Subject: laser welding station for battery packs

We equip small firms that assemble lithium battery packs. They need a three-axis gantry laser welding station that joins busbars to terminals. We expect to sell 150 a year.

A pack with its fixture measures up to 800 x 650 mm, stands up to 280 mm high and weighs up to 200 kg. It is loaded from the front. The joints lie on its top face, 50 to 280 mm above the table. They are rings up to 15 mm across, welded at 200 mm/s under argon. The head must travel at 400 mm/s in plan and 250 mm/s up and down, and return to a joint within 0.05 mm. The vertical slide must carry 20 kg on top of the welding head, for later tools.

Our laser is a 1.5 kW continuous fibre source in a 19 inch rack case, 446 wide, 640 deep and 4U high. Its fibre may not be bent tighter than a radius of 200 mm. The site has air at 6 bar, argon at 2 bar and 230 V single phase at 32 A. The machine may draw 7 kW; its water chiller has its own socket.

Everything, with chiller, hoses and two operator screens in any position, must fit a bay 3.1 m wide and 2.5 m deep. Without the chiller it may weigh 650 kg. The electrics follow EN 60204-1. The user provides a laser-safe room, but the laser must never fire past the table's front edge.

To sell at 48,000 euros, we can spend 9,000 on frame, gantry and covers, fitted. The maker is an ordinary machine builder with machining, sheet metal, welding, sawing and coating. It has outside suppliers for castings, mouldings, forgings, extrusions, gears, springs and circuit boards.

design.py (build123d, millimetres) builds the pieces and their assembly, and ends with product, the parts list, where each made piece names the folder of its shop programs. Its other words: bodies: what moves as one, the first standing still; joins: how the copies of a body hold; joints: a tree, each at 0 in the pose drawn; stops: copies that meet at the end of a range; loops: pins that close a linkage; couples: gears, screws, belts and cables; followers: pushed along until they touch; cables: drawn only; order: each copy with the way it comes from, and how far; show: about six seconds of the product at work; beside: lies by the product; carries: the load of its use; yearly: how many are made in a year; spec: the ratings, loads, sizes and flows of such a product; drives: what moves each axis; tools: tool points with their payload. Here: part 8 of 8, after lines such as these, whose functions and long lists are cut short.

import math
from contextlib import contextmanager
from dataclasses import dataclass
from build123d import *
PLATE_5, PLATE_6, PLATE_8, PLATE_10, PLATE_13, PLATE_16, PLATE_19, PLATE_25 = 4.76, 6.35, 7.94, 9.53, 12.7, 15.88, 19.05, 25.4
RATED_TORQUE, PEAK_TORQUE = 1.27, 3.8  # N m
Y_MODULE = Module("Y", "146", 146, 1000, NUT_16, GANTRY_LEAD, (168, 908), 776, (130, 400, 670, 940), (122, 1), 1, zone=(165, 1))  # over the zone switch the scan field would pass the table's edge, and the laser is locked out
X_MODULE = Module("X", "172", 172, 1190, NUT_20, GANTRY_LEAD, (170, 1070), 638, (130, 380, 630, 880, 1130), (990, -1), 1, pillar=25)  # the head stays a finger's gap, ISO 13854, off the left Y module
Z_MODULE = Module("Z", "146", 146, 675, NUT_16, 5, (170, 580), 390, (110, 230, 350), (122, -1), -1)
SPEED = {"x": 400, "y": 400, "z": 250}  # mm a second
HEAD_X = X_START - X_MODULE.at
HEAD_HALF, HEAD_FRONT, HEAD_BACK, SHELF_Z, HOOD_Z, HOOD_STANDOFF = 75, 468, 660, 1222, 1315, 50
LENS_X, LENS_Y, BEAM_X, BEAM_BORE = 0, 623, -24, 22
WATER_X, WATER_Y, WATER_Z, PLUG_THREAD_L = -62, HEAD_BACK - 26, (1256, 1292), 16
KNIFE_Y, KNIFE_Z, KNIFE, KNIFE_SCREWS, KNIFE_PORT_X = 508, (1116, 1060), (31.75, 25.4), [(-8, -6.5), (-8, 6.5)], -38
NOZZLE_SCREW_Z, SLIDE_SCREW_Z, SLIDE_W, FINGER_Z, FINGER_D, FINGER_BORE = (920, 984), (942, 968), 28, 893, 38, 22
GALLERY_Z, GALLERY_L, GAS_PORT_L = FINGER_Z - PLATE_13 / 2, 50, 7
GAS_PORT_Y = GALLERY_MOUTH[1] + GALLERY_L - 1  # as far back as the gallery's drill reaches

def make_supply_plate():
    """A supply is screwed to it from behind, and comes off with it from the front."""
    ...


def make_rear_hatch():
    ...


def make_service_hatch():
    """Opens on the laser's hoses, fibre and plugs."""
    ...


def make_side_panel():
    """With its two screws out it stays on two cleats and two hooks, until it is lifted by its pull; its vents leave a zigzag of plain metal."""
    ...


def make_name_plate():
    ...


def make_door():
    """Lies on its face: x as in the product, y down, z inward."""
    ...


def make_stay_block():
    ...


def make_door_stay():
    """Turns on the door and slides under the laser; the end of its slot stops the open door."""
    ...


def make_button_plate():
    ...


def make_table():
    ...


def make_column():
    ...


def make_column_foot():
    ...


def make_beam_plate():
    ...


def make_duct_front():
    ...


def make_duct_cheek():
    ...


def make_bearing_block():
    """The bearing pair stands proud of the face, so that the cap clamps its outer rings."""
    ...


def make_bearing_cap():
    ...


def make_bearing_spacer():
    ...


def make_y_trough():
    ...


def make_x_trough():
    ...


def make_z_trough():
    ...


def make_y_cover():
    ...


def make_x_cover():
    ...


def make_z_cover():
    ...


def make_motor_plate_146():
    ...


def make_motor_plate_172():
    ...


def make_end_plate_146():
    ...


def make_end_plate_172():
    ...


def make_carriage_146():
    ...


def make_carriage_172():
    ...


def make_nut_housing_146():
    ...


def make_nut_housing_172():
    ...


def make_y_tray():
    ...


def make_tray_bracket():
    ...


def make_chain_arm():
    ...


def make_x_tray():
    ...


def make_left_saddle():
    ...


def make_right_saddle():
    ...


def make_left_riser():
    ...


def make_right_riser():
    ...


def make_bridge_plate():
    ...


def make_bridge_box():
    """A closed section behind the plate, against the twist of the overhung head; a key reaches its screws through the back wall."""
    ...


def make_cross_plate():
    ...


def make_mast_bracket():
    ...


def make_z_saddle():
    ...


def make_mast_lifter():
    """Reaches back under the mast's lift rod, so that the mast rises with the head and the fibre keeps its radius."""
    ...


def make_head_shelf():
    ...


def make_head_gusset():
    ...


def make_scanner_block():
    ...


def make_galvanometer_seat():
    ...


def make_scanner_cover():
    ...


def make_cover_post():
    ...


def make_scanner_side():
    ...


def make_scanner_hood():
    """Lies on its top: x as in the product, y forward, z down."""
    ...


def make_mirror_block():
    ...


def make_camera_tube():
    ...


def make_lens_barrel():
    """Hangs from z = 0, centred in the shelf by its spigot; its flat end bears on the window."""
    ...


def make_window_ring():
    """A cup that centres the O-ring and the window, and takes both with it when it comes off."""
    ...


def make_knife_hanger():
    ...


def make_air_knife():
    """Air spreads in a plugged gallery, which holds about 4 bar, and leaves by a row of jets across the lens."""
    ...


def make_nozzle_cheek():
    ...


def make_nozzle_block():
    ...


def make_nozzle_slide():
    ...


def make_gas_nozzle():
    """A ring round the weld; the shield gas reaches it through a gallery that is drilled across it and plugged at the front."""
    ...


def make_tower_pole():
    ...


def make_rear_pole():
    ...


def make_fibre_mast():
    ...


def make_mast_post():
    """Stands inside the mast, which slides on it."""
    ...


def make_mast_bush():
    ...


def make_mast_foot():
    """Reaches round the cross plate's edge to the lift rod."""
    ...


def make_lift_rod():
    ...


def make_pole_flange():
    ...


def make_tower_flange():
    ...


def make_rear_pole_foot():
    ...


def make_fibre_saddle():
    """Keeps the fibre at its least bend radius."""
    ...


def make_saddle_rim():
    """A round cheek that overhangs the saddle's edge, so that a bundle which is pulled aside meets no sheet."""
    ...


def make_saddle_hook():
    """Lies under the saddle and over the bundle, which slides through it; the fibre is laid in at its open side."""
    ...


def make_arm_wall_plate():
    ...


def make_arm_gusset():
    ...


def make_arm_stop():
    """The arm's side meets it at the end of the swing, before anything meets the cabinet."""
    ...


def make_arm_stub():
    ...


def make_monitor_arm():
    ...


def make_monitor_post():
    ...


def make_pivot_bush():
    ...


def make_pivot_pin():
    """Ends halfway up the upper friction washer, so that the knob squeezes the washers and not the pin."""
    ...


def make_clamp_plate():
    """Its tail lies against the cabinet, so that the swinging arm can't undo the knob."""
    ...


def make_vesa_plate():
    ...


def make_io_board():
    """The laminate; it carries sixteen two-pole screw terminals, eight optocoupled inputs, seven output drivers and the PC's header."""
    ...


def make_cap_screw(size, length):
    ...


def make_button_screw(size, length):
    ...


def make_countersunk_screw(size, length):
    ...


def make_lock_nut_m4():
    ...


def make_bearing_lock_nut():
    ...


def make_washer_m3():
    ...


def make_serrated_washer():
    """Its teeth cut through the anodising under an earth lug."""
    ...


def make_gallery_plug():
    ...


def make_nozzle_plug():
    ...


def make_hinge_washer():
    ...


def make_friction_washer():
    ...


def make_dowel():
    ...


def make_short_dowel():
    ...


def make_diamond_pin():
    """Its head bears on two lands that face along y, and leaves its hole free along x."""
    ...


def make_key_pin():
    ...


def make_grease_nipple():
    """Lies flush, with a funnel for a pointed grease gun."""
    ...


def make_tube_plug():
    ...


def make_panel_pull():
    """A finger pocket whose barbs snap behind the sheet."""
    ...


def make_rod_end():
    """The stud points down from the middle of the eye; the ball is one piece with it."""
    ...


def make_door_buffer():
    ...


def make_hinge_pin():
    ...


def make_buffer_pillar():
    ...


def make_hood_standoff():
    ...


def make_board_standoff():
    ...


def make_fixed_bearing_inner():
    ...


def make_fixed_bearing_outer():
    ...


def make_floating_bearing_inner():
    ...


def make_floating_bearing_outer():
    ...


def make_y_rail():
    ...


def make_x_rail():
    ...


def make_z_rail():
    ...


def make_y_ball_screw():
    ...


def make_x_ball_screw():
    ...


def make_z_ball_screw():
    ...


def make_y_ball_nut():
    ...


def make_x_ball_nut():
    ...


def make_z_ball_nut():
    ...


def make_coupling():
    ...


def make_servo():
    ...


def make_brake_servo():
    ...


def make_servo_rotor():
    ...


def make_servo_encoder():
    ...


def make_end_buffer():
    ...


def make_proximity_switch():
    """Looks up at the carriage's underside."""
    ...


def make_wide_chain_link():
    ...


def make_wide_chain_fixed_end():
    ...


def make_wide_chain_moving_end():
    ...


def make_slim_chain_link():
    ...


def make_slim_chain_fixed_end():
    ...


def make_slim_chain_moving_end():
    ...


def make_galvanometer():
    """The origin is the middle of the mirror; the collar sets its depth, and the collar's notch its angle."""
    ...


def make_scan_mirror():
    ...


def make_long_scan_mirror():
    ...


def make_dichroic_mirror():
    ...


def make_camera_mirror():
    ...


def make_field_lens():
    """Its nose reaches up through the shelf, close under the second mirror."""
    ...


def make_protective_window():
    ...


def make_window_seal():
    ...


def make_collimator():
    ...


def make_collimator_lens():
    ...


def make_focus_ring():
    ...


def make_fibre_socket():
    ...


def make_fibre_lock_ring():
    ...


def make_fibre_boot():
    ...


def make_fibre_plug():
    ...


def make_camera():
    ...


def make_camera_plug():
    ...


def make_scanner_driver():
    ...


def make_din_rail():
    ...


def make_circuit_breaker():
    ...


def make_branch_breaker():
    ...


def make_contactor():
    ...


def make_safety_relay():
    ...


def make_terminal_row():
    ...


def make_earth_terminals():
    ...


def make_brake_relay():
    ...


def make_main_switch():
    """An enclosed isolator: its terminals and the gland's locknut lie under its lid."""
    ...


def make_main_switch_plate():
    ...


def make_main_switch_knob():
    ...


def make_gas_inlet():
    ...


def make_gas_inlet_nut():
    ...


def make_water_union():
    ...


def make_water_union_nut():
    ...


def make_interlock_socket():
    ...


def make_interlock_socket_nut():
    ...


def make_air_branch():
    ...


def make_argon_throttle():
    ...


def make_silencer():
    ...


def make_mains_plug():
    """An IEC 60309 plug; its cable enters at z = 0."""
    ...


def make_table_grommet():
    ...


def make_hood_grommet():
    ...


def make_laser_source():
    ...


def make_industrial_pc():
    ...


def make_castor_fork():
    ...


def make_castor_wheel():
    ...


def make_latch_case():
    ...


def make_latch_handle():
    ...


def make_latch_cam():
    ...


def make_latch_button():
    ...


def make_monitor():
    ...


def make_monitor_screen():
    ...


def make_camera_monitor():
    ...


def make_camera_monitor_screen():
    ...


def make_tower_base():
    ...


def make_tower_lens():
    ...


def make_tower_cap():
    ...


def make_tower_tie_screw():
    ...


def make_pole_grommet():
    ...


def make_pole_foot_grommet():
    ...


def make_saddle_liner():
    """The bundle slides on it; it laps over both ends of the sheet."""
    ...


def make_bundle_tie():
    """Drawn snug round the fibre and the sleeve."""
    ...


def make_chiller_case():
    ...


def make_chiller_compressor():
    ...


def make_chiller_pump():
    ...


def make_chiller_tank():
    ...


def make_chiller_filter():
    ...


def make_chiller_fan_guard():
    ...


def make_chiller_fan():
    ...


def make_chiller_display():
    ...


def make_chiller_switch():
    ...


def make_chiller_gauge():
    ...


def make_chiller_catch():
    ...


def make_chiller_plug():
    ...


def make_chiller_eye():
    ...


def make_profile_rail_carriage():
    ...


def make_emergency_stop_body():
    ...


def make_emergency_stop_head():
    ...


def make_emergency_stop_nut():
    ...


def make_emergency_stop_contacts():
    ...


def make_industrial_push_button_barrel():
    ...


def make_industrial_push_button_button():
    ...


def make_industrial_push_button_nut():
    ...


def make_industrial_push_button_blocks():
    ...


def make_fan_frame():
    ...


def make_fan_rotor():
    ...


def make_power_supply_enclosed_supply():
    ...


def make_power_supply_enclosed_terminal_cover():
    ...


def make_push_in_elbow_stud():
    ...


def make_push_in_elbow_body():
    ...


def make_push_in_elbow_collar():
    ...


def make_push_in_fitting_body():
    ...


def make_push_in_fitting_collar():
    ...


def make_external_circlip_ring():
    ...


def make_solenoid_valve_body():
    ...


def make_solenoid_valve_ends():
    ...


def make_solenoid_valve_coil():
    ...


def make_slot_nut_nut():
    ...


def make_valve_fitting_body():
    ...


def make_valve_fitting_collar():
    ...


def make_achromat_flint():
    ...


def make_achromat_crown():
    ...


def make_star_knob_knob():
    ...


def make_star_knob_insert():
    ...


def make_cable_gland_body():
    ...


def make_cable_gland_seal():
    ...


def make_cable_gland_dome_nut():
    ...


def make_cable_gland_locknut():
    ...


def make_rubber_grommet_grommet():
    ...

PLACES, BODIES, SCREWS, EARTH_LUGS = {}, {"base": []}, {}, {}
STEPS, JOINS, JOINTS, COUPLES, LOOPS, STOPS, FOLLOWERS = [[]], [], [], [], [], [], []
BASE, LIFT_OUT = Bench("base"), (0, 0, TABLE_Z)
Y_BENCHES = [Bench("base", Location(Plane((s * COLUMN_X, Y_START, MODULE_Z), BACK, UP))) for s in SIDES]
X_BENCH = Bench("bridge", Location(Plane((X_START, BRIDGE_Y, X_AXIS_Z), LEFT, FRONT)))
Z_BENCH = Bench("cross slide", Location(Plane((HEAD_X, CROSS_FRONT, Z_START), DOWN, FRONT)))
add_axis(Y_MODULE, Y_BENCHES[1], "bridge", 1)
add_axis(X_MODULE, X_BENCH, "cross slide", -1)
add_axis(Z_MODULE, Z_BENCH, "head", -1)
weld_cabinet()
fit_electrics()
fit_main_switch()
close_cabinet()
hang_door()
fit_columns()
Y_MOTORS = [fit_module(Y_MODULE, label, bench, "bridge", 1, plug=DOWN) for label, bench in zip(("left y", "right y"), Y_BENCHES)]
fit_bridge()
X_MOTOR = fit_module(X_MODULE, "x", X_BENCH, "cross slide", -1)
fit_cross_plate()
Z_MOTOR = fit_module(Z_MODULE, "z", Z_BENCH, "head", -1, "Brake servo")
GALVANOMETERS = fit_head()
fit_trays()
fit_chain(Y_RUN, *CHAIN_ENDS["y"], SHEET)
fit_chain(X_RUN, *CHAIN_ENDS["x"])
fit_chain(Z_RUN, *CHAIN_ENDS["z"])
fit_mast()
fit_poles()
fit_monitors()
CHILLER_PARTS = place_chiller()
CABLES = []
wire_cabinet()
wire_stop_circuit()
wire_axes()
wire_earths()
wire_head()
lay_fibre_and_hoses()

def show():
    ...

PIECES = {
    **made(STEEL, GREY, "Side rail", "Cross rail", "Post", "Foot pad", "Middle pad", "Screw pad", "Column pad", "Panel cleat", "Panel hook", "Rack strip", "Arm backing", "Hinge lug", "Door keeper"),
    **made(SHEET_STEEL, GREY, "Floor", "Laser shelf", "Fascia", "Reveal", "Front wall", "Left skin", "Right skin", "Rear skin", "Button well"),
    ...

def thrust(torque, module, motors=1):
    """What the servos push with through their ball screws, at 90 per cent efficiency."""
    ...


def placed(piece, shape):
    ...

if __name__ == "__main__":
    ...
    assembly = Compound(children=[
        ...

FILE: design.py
        *placed("Supply plate", make_supply_plate()),  # Supply plate
        *placed("Control supply", make_power_supply_enclosed_supply()),  # Control supply
        *placed("Control supply cover", make_power_supply_enclosed_terminal_cover()),  # Control supply cover
        *placed("Washer M3", make_washer_m3()),  # Washer M3
        *placed("Scanner supply", make_power_supply_enclosed_supply()),  # Scanner supply
        *placed("Scanner supply cover", make_power_supply_enclosed_terminal_cover()),  # Scanner supply cover
        *placed("DIN rail", make_din_rail()),  # DIN rail
        *placed("Circuit breaker", make_circuit_breaker()),  # Circuit breaker
        *placed("Control breaker", make_branch_breaker()),  # Control breaker
        *placed("Drive breaker", make_branch_breaker()),  # Drive breaker
        *placed("Contactor", make_contactor()),  # Contactor
        *placed("Safety relay", make_safety_relay()),  # Safety relay
        *placed("Terminal row", make_terminal_row()),  # Terminal row
        *placed("Earth terminals", make_earth_terminals()),  # Earth terminals
        *placed("Brake relay", make_brake_relay()),  # Brake relay
        *placed("Gas valve", make_solenoid_valve_body()),  # Gas valve
        *placed("Gas valve ends", make_solenoid_valve_ends()),  # Gas valve ends
        *placed("Gas valve coil", make_solenoid_valve_coil()),  # Gas valve coil
        *placed("Valve fitting", make_valve_fitting_body()),  # Valve fitting
        *placed("Valve fitting collar", make_valve_fitting_collar()),  # Valve fitting collar
        *placed("Silencer", make_silencer()),  # Silencer
        *placed("Air branch", make_air_branch()),  # Air branch
        *placed("Argon throttle", make_argon_throttle()),  # Argon throttle
        *placed("Board standoff", make_board_standoff()),  # Board standoff
        *placed("IO board", make_io_board()),  # IO board
        *placed("Industrial PC", make_industrial_pc()),  # Industrial PC
        *placed("Laser source", make_laser_source()),  # Laser source
        *placed("Grommet", make_rubber_grommet_grommet()),  # Grommet
        *placed("Mains gland", make_cable_gland_body()),  # Mains gland
        *placed("Gland seal", make_cable_gland_seal()),  # Gland seal
        *placed("Gland dome nut", make_cable_gland_dome_nut()),  # Gland dome nut
        *placed("Gland locknut", make_cable_gland_locknut()),  # Gland locknut
        *placed("Gas inlet", make_gas_inlet()),  # Gas inlet
        *placed("Gas inlet nut", make_gas_inlet_nut()),  # Gas inlet nut
        *placed("Water union", make_water_union()),  # Water union
        *placed("Water union nut", make_water_union_nut()),  # Water union nut
        *placed("Interlock socket", make_interlock_socket()),  # Interlock socket
        *placed("Interlock socket nut", make_interlock_socket_nut()),  # Interlock socket nut
        *placed("Main switch", make_main_switch()),  # Main switch
        *placed("Main switch plate", make_main_switch_plate()),  # Main switch plate
        *placed("Main switch knob", make_main_switch_knob()),  # Main switch knob
        *placed("Button plate", make_button_plate()),  # Button plate
        *placed("Emergency stop", make_emergency_stop_body()),  # Emergency stop
        *placed("Emergency stop head", make_emergency_stop_head()),  # Emergency stop head
        *placed("Push button barrel", make_industrial_push_button_barrel()),  # Push button barrel
        *placed("Push button", make_industrial_push_button_button()),  # Push button
        *placed("Emergency stop nut", make_emergency_stop_nut()),  # Emergency stop nut
        *placed("Push button nut", make_industrial_push_button_nut()),  # Push button nut
        *placed("Emergency stop contacts", make_emergency_stop_contacts()),  # Emergency stop contacts
        *placed("Push button contacts", make_industrial_push_button_blocks()),  # Push button contacts
        *placed("Side panel", make_side_panel()),  # Side panel
        *placed("Panel pull", make_panel_pull()),  # Panel pull
        *placed("Service hatch", make_service_hatch()),  # Service hatch
        *placed("Rear hatch", make_rear_hatch()),  # Rear hatch
        *placed("Fan", make_fan_frame()),  # Fan
        *placed("Fan rotor", make_fan_rotor()),  # Fan rotor
        *placed("Lock nut M4", make_lock_nut_m4()),  # Lock nut M4
        *placed("Name plate", make_name_plate()),  # Name plate
        *placed("Door buffer", make_door_buffer()),  # Door buffer
        *placed("Hinge washer", make_hinge_washer()),  # Hinge washer
        *placed("Door stay", make_door_stay()),  # Door stay
        *placed("Hinge pin", make_hinge_pin()),  # Hinge pin
        *placed("Door", make_door()),  # Door
        *placed("Stay block", make_stay_block()),  # Stay block
        *placed("Latch case", make_latch_case()),  # Latch case
        *placed("Latch button", make_latch_button()),  # Latch button
        *placed("Latch handle", make_latch_handle()),  # Latch handle
        *placed("Latch cam", make_latch_cam()),  # Latch cam
        *placed("Table", make_table()),  # Table
        *placed("Table grommet", make_table_grommet()),  # Table grommet
        *placed("Column", make_column()),  # Column
        *placed("Column foot", make_column_foot()),  # Column foot
        *placed("Slot nut", make_slot_nut_nut()),  # Slot nut
        *placed("Beam plate", make_beam_plate()),  # Beam plate
        *placed("Duct front", make_duct_front()),  # Duct front
        *placed("Duct cheek", make_duct_cheek()),  # Duct cheek
        *placed("Y trough", make_y_trough()),  # Y trough
        *placed("Y rail", make_y_rail()),  # Y rail
        *placed("Guide block", make_profile_rail_carriage()),  # Guide block
        *placed("Bearing block", make_bearing_block()),  # Bearing block
        *placed("End buffer", make_end_buffer()),  # End buffer
        *placed("Buffer pillar", make_buffer_pillar()),  # Buffer pillar
        *placed("Grease nipple", make_grease_nipple()),  # Grease nipple
        *placed("Fixed bearing outer", make_fixed_bearing_outer()),  # Fixed bearing outer
        *placed("Fixed bearing inner", make_fixed_bearing_inner()),  # Fixed bearing inner
        *placed("Y ball screw", make_y_ball_screw()),  # Y ball screw
        *placed("Y ball nut", make_y_ball_nut()),  # Y ball nut
        *placed("Nut housing 146", make_nut_housing_146()),  # Nut housing 146
        *placed("Bearing spacer", make_bearing_spacer()),  # Bearing spacer
        *placed("Bearing lock nut", make_bearing_lock_nut()),  # Bearing lock nut
        *placed("Bearing cap", make_bearing_cap()),  # Bearing cap
        *placed("End plate 146", make_end_plate_146()),  # End plate 146
        *placed("Floating bearing outer", make_floating_bearing_outer()),  # Floating bearing outer
        *placed("Floating bearing inner", make_floating_bearing_inner()),  # Floating bearing inner
        *placed("Circlip", make_external_circlip_ring()),  # Circlip
        *placed("Coupling", make_coupling()),  # Coupling
        *placed("Motor plate 146", make_motor_plate_146()),  # Motor plate 146
        *placed("Servo", make_servo()),  # Servo
        *placed("Servo rotor", make_servo_rotor()),  # Servo rotor
        *placed("Servo encoder", make_servo_encoder()),  # Servo encoder
        *placed("Carriage 146", make_carriage_146()),  # Carriage 146
        *placed("Proximity switch", make_proximity_switch()),  # Proximity switch
        *placed("Y cover", make_y_cover()),  # Y cover
        *placed("Left saddle", make_left_saddle()),  # Left saddle
        *placed("Left riser", make_left_riser()),  # Left riser
        *placed("Right saddle", make_right_saddle()),  # Right saddle
        *placed("Right riser", make_right_riser()),  # Right riser
        *placed("Bridge plate", make_bridge_plate()),  # Bridge plate
        *placed("Bridge box", make_bridge_box()),  # Bridge box
        *placed("Dowel", make_dowel()),  # Dowel
        *placed("Short dowel", make_short_dowel()),  # Short dowel
        *placed("Diamond pin", make_diamond_pin()),  # Diamond pin
        *placed("Key pin", make_key_pin()),  # Key pin
        *placed("X trough", make_x_trough()),  # X trough
        *placed("X rail", make_x_rail()),  # X rail
        *placed("X ball screw", make_x_ball_screw()),  # X ball screw
        *placed("X ball nut", make_x_ball_nut()),  # X ball nut
        *placed("Nut housing 172", make_nut_housing_172()),  # Nut housing 172
        *placed("End plate 172", make_end_plate_172()),  # End plate 172
        *placed("Motor plate 172", make_motor_plate_172()),  # Motor plate 172
        *placed("Carriage 172", make_carriage_172()),  # Carriage 172
        *placed("X cover", make_x_cover()),  # X cover
        *placed("Cross plate", make_cross_plate()),  # Cross plate
        *placed("Z trough", make_z_trough()),  # Z trough
        *placed("Z rail", make_z_rail()),  # Z rail
        *placed("Z ball screw", make_z_ball_screw()),  # Z ball screw
        *placed("Z ball nut", make_z_ball_nut()),  # Z ball nut
        *placed("Brake servo", make_brake_servo()),  # Brake servo
        *placed("Brake servo rotor", make_servo_rotor()),  # Brake servo rotor
        *placed("Brake servo encoder", make_servo_encoder()),  # Brake servo encoder
        *placed("Z cover", make_z_cover()),  # Z cover
        *placed("Head shelf", make_head_shelf()),  # Head shelf
        *placed("Cover post", make_cover_post()),  # Cover post
        *placed("Knife hanger", make_knife_hanger()),  # Knife hanger
        *placed("Nozzle cheek", make_nozzle_cheek()),  # Nozzle cheek
        *placed("Scanner block", make_scanner_block()),  # Scanner block
        *placed("Gallery plug", make_gallery_plug()),  # Gallery plug
        *placed("Push-in fitting", make_push_in_fitting_body()),  # Push-in fitting
        *placed("Fitting collar", make_push_in_fitting_collar()),  # Fitting collar
        *placed("Galvanometer seat", make_galvanometer_seat()),  # Galvanometer seat
        *placed("Galvanometer", make_galvanometer()),  # Galvanometer
        *placed("Scan mirror", make_scan_mirror()),  # Scan mirror
        *placed("Long scan mirror", make_long_scan_mirror()),  # Long scan mirror
        *placed("Mirror block", make_mirror_block()),  # Mirror block
        *placed("Dichroic mirror", make_dichroic_mirror()),  # Dichroic mirror
        *placed("Camera mirror", make_camera_mirror()),  # Camera mirror
        *placed("Camera lens crown", make_achromat_crown()),  # Camera lens crown
        *placed("Camera lens flint", make_achromat_flint()),  # Camera lens flint
        *placed("Camera tube", make_camera_tube()),  # Camera tube
        *placed("Camera video plug", make_camera_plug()),  # Camera video plug
        *placed("Camera power plug", make_camera_plug()),  # Camera power plug
        *placed("Camera", make_camera()),  # Camera
        *placed("Collimator", make_collimator()),  # Collimator
        *placed("Collimator lens", make_collimator_lens()),  # Collimator lens
        *placed("Focus ring", make_focus_ring()),  # Focus ring
        *placed("Fibre socket", make_fibre_socket()),  # Fibre socket
        *placed("Head gusset", make_head_gusset()),  # Head gusset
        *placed("Z saddle", make_z_saddle()),  # Z saddle
        *placed("Scanner driver", make_scanner_driver()),  # Scanner driver
        *placed("Hood standoff", make_hood_standoff()),  # Hood standoff
        *placed("Scanner cover", make_scanner_cover()),  # Scanner cover
        *placed("Scanner side", make_scanner_side()),  # Scanner side
        *placed("Scanner hood", make_scanner_hood()),  # Scanner hood
        *placed("Hood grommet", make_hood_grommet()),  # Hood grommet
        *placed("Lens barrel", make_lens_barrel()),  # Lens barrel
        *placed("Field lens", make_field_lens()),  # Field lens
        *placed("Window seal", make_window_seal()),  # Window seal
        *placed("Protective window", make_protective_window()),  # Protective window
        *placed("Window ring", make_window_ring()),  # Window ring
        *placed("Air knife", make_air_knife()),  # Air knife
        *placed("Elbow stud", make_push_in_elbow_stud()),  # Elbow stud
        *placed("Elbow body", make_push_in_elbow_body()),  # Elbow body
        *placed("Elbow collar", make_push_in_elbow_collar()),  # Elbow collar
        *placed("Nozzle block", make_nozzle_block()),  # Nozzle block
        *placed("Nozzle slide", make_nozzle_slide()),  # Nozzle slide
        *placed("Gas nozzle", make_gas_nozzle()),  # Gas nozzle
        *placed("Nozzle plug", make_nozzle_plug()),  # Nozzle plug
        *placed("Fibre plug", make_fibre_plug()),  # Fibre plug
        *placed("Fibre lock ring", make_fibre_lock_ring()),  # Fibre lock ring
        *placed("Fibre boot", make_fibre_boot()),  # Fibre boot
        *placed("Y tray", make_y_tray()),  # Y tray
        *placed("Tray bracket", make_tray_bracket()),  # Tray bracket
        *placed("Chain arm", make_chain_arm()),  # Chain arm
        *placed("X tray", make_x_tray()),  # X tray
        *placed("Mast bracket", make_mast_bracket()),  # Mast bracket
        *placed("Mast post", make_mast_post()),  # Mast post
        *placed("Mast bush", make_mast_bush()),  # Mast bush
        *placed("Mast foot", make_mast_foot()),  # Mast foot
        *placed("Lift rod", make_lift_rod()),  # Lift rod
        *placed("Rod end", make_rod_end()),  # Rod end
        *placed("Mast lifter", make_mast_lifter()),  # Mast lifter
        *placed("Serrated washer", make_serrated_washer()),  # Serrated washer
        *placed("Wide chain fixed end", make_wide_chain_fixed_end()),  # Wide chain fixed end
        *placed("Wide chain moving end", make_wide_chain_moving_end()),  # Wide chain moving end
        *placed("Wide chain link", make_wide_chain_link()),  # Wide chain link
        *placed("Slim chain fixed end", make_slim_chain_fixed_end()),  # Slim chain fixed end
        *placed("Slim chain moving end", make_slim_chain_moving_end()),  # Slim chain moving end
        *placed("Slim chain link", make_slim_chain_link()),  # Slim chain link
        *placed("Pole foot grommet", make_pole_foot_grommet()),  # Pole foot grommet
        *placed("Tower pole", make_tower_pole()),  # Tower pole
        *placed("Pole flange", make_pole_flange()),  # Pole flange
        *placed("Tower flange", make_tower_flange()),  # Tower flange
        *placed("Rear pole", make_rear_pole()),  # Rear pole
        *placed("Rear pole foot", make_rear_pole_foot()),  # Rear pole foot
        *placed("Fibre saddle", make_fibre_saddle()),  # Fibre saddle
        *placed("Saddle rim", make_saddle_rim()),  # Saddle rim
        *placed("Saddle hook", make_saddle_hook()),  # Saddle hook
        *placed("Saddle liner", make_saddle_liner()),  # Saddle liner
        *placed("Bundle tie", make_bundle_tie()),  # Bundle tie
        *placed("Fibre mast", make_fibre_mast()),  # Fibre mast
        *placed("Green lamp", make_tower_lens()),  # Green lamp
        *placed("Amber lamp", make_tower_lens()),  # Amber lamp
        *placed("Red lamp", make_tower_lens()),  # Red lamp
        *placed("Tower cap", make_tower_cap()),  # Tower cap
        *placed("Tower tie screw", make_tower_tie_screw()),  # Tower tie screw
        *placed("Pole grommet", make_pole_grommet()),  # Pole grommet
        *placed("Tower base", make_tower_base()),  # Tower base
        *placed("Arm wall plate", make_arm_wall_plate()),  # Arm wall plate
        *placed("Arm stub", make_arm_stub()),  # Arm stub
        *placed("Pivot pin", make_pivot_pin()),  # Pivot pin
        *placed("Arm gusset", make_arm_gusset()),  # Arm gusset
        *placed("Arm stop", make_arm_stop()),  # Arm stop
        *placed("Stub plug", make_tube_plug()),  # Stub plug
        *placed("Arm plug", make_tube_plug()),  # Arm plug
        *placed("Friction washer", make_friction_washer()),  # Friction washer
        *placed("Monitor arm", make_monitor_arm()),  # Monitor arm
        *placed("Monitor post", make_monitor_post()),  # Monitor post
        *placed("Pivot bush", make_pivot_bush()),  # Pivot bush
        *placed("VESA plate", make_vesa_plate()),  # VESA plate
        *placed("Clamp plate", make_clamp_plate()),  # Clamp plate
        *placed("Clamp knob stud", make_star_knob_insert()),  # Clamp knob stud
        *placed("Clamp knob", make_star_knob_knob()),  # Clamp knob
        *placed("Monitor", make_monitor()),  # Monitor
        *placed("Monitor screen", make_monitor_screen()),  # Monitor screen
        *placed("Camera monitor", make_camera_monitor()),  # Camera monitor
        *placed("Camera monitor screen", make_camera_monitor_screen()),  # Camera monitor screen
        *placed("Mains plug", make_mains_plug()),  # Mains plug
        *placed("Chiller case", make_chiller_case()),  # Chiller case
        *placed("Chiller compressor", make_chiller_compressor()),  # Chiller compressor
        *placed("Chiller pump", make_chiller_pump()),  # Chiller pump
        *placed("Chiller tank", make_chiller_tank()),  # Chiller tank
        *placed("Chiller filter", make_chiller_filter()),  # Chiller filter
        *placed("Chiller catch", make_chiller_catch()),  # Chiller catch
        *placed("Chiller plug", make_chiller_plug()),  # Chiller plug
        *placed("Chiller fan guard", make_chiller_fan_guard()),  # Chiller fan guard
        *placed("Chiller fan", make_chiller_fan()),  # Chiller fan
        *placed("Chiller eye", make_chiller_eye()),  # Chiller eye
        *placed("Chiller display", make_chiller_display()),  # Chiller display
        *placed("Chiller switch", make_chiller_switch()),  # Chiller switch
        *placed("Chiller gauge", make_chiller_gauge()),  # Chiller gauge
        *placed("Chiller castor", make_castor_fork()),  # Chiller castor
        *placed("Chiller wheel", make_castor_wheel()),  # Chiller wheel
        *placed("Cap screw M6x16", make_cap_screw(6, 16)),  # Cap screw M6x16
        *placed("Cap screw M4x8", make_cap_screw(4, 8)),  # Cap screw M4x8
        *placed("Cap screw M3x5", make_cap_screw(3, 5)),  # Cap screw M3x5
        *placed("Cap screw M4x6", make_cap_screw(4, 6)),  # Cap screw M4x6
        *placed("Cap screw M3x25", make_cap_screw(3, 25)),  # Cap screw M3x25
        *placed("Button screw M3x6", make_button_screw(3, 6)),  # Button screw M3x6
        *placed("Button screw M6x12", make_button_screw(6, 12)),  # Button screw M6x12
        *placed("Button screw M5x10", make_button_screw(5, 10)),  # Button screw M5x10
        *placed("Button screw M4x12", make_button_screw(4, 12)),  # Button screw M4x12
        *placed("Button screw M4x8", make_button_screw(4, 8)),  # Button screw M4x8
        *placed("Button screw M6x10", make_button_screw(6, 10)),  # Button screw M6x10
        *placed("Countersunk screw M6x20", make_countersunk_screw(6, 20)),  # Countersunk screw M6x20
        *placed("Cap screw M10x25", make_cap_screw(10, 25)),  # Cap screw M10x25
        *placed("Cap screw M8x20", make_cap_screw(8, 20)),  # Cap screw M8x20
        *placed("Button screw M5x12", make_button_screw(5, 12)),  # Button screw M5x12
        *placed("Cap screw M6x20", make_cap_screw(6, 20)),  # Cap screw M6x20
        *placed("Cap screw M4x16", make_cap_screw(4, 16)),  # Cap screw M4x16
        *placed("Cap screw M5x20", make_cap_screw(5, 20)),  # Cap screw M5x20
        *placed("Cap screw M4x12", make_cap_screw(4, 12)),  # Cap screw M4x12
        *placed("Cap screw M6x40", make_cap_screw(6, 40)),  # Cap screw M6x40
        *placed("Cap screw M5x16", make_cap_screw(5, 16)),  # Cap screw M5x16
        *placed("Cap screw M4x20", make_cap_screw(4, 20)),  # Cap screw M4x20
        *placed("Cap screw M5x12", make_cap_screw(5, 12)),  # Cap screw M5x12
        *placed("Cap screw M3x10", make_cap_screw(3, 10)),  # Cap screw M3x10
        *placed("Cap screw M8x30", make_cap_screw(8, 30)),  # Cap screw M8x30
        *placed("Cap screw M3x20", make_cap_screw(3, 20)),  # Cap screw M3x20
        *placed("Cap screw M4x10", make_cap_screw(4, 10)),  # Cap screw M4x10
        *placed("Cap screw M6x25", make_cap_screw(6, 25)),  # Cap screw M6x25
        *placed("Cap screw M8x25", make_cap_screw(8, 25)),  # Cap screw M8x25
        *placed("Cap screw M3x16", make_cap_screw(3, 16)),  # Cap screw M3x16
        *placed("Button screw M3x8", make_button_screw(3, 8)),  # Button screw M3x8
        *placed("Button screw M4x16", make_button_screw(4, 16)),  # Button screw M4x16
    ])

product = {
    "name": "Three-axis gantry laser welding station",
    "yearly": 150,
    "pieces": PIECES,
    "bodies": BODIES,
    "joins": JOINS,
    "joints": JOINTS,
    "stops": STOPS,
    "followers": FOLLOWERS,
    "loops": LOOPS,
    "couples": COUPLES,
    "drives": [
        {"joint": "y", "by": Y_MOTORS[1], "rated": thrust(RATED_TORQUE, Y_MODULE, 2), "peak": thrust(PEAK_TORQUE, Y_MODULE, 2), "speed": SPEED["y"]},  # both Y servos run in step and are rated together; "by" names only the right one
        {"joint": "x", "by": X_MOTOR, "rated": thrust(RATED_TORQUE, X_MODULE), "peak": thrust(PEAK_TORQUE, X_MODULE), "speed": SPEED["x"]},
        {"joint": "z", "by": Z_MOTOR, "rated": thrust(RATED_TORQUE, Z_MODULE), "peak": thrust(PEAK_TORQUE, Z_MODULE), "speed": SPEED["z"], "brake": True},
        *[{"joint": joint, "by": motor, "rated": 0.05, "peak": 0.2, "speed": 1500} for joint, motor in zip(("first mirror", "second mirror"), GALVANOMETERS)],
    ],

    "tools": [{"on": "Gas nozzle-1", "at": [HEAD_X + LENS_X, LENS_Y, FINGER_Z - PLATE_13], "payload_kg": 20}],  # the rating of the Z carriage, taken at the beam; a later tool hangs from the head shelf, and nothing on the nozzle
    "carries": [{"on": ["Table-1"], "newtons": 2000}],
    # Rails
    #   230 V, 32 A: plug, main switch, C32 breaker with residual-current trip, filter, terminal row, two contactors in series, laser (22 A); 4 mm2
    #   230 V switched, 10 A: contactors, C10 breaker, the four servo drives (3 A in all at working load; 2.8 A, peak 8.4 A, to each motor); 1.5 mm2
    #   230 V, 6 A: C6 breaker, bridged terminals, both supplies, the PC and the monitor (2.5 A in all); 0.75 mm2
    #   24 V, 6.5 A: control supply, bridged terminals, the IO board, the three safety relays, the drives' inputs and switches, fans, camera and camera monitor
    #   24 V switched, 1 A: the first safety relay, the contactors' coils, the drives' safe-torque-off inputs, the brake relay's contact
    #   +-15 V, 5 A: scanner supply, the scanner driver (3 A)
    #   Earth: the stud on the electrical plate, the earth terminals, then the frame with door, panels and hatches, the table, both Y beams, the bridge and the cross slide
    # Loads
    #   Y servos and encoders: drives 1 and 2, by the left and the right duct; motor cables 4 x 0.75 mm2, 12 A
    #   X servo and encoder: drive 3, by the Y chain
    #   Z servo and encoder: drive 4, by the Y and X chains
    #   Z brake, 0.3 A: the brake relay, which drive 4's brake output works; a lead of its own by the Y and X chains
    #   Home and limit switches: the inputs of their axis's drive, a lead each beside the motor cable
    #   Zone switches, one on each Y module: two channels to the second safety relay, which opens the laser's interlock near the table's front edge
    #   Contact on the laser room's door, with its reset button: the rear socket, two channels to the third safety relay, which opens the same interlock until it is reset by hand; the button and its plug are supplied loose and aren't among the pieces
    #   Galvanometers: scanner driver, one cable for supply and XY2-100 from the PC's scan card, by all three chains
    #   Camera: 24 V and video leads by all three chains, to the control supply and the camera monitor
    #   Emergency stop: two channels to the first safety relay, which takes the drives' torque off, sets the Z brake, opens the laser's interlock
    #     and drops both contactors; it resets only if their mirror contacts have closed
    #   Push buttons, chiller alarm, safety relay's monitor, gas pressure switches: IO board inputs 1 to 8
    #   Tower lamps, buzzer, gas valves, button lamps: IO board outputs, 0.2 A each
    #   Fans: terminal row. Drives, laser and IO board: the PC, by control cables. The chiller has its own plug
    "cables": CABLES,
    "order": STEPS[0],
    "show": show(),
    "beside": CHILLER_PARTS,
    "spec": {
        "grams": 583500,  # an estimate: 490 kg for the machine, and 93.5 kg for its chiller
        "volts": 230,
        "watts": 7000,
        "flows": [
            {"of": "water", "bar": 4, "in": [HEAD_X + WATER_X, HEAD_BACK - 8, WATER_Z[1]], "out": [HEAD_X + WATER_X, HEAD_BACK - 8, WATER_Z[0]], "bore": 3},
            {"of": "air", "bar": 6, "in": [HEAD_X + KNIFE_PORT_X, KNIFE_Y - KNIFE[0] / 4, KNIFE_Z[0]], "out": [HEAD_X, KNIFE_Y + KNIFE[0] / 2 - 1, KNIFE_Z[0]], "bore": 0.5},
            {"of": "argon", "bar": 2, "in": [HEAD_X + LENS_X, GAS_PORT_Y, GALLERY_Z], "out": [HEAD_X + LENS_X, LENS_Y + FINGER_BORE / 2 + 2, GALLERY_Z], "bore": 3},
        ],
    },
}
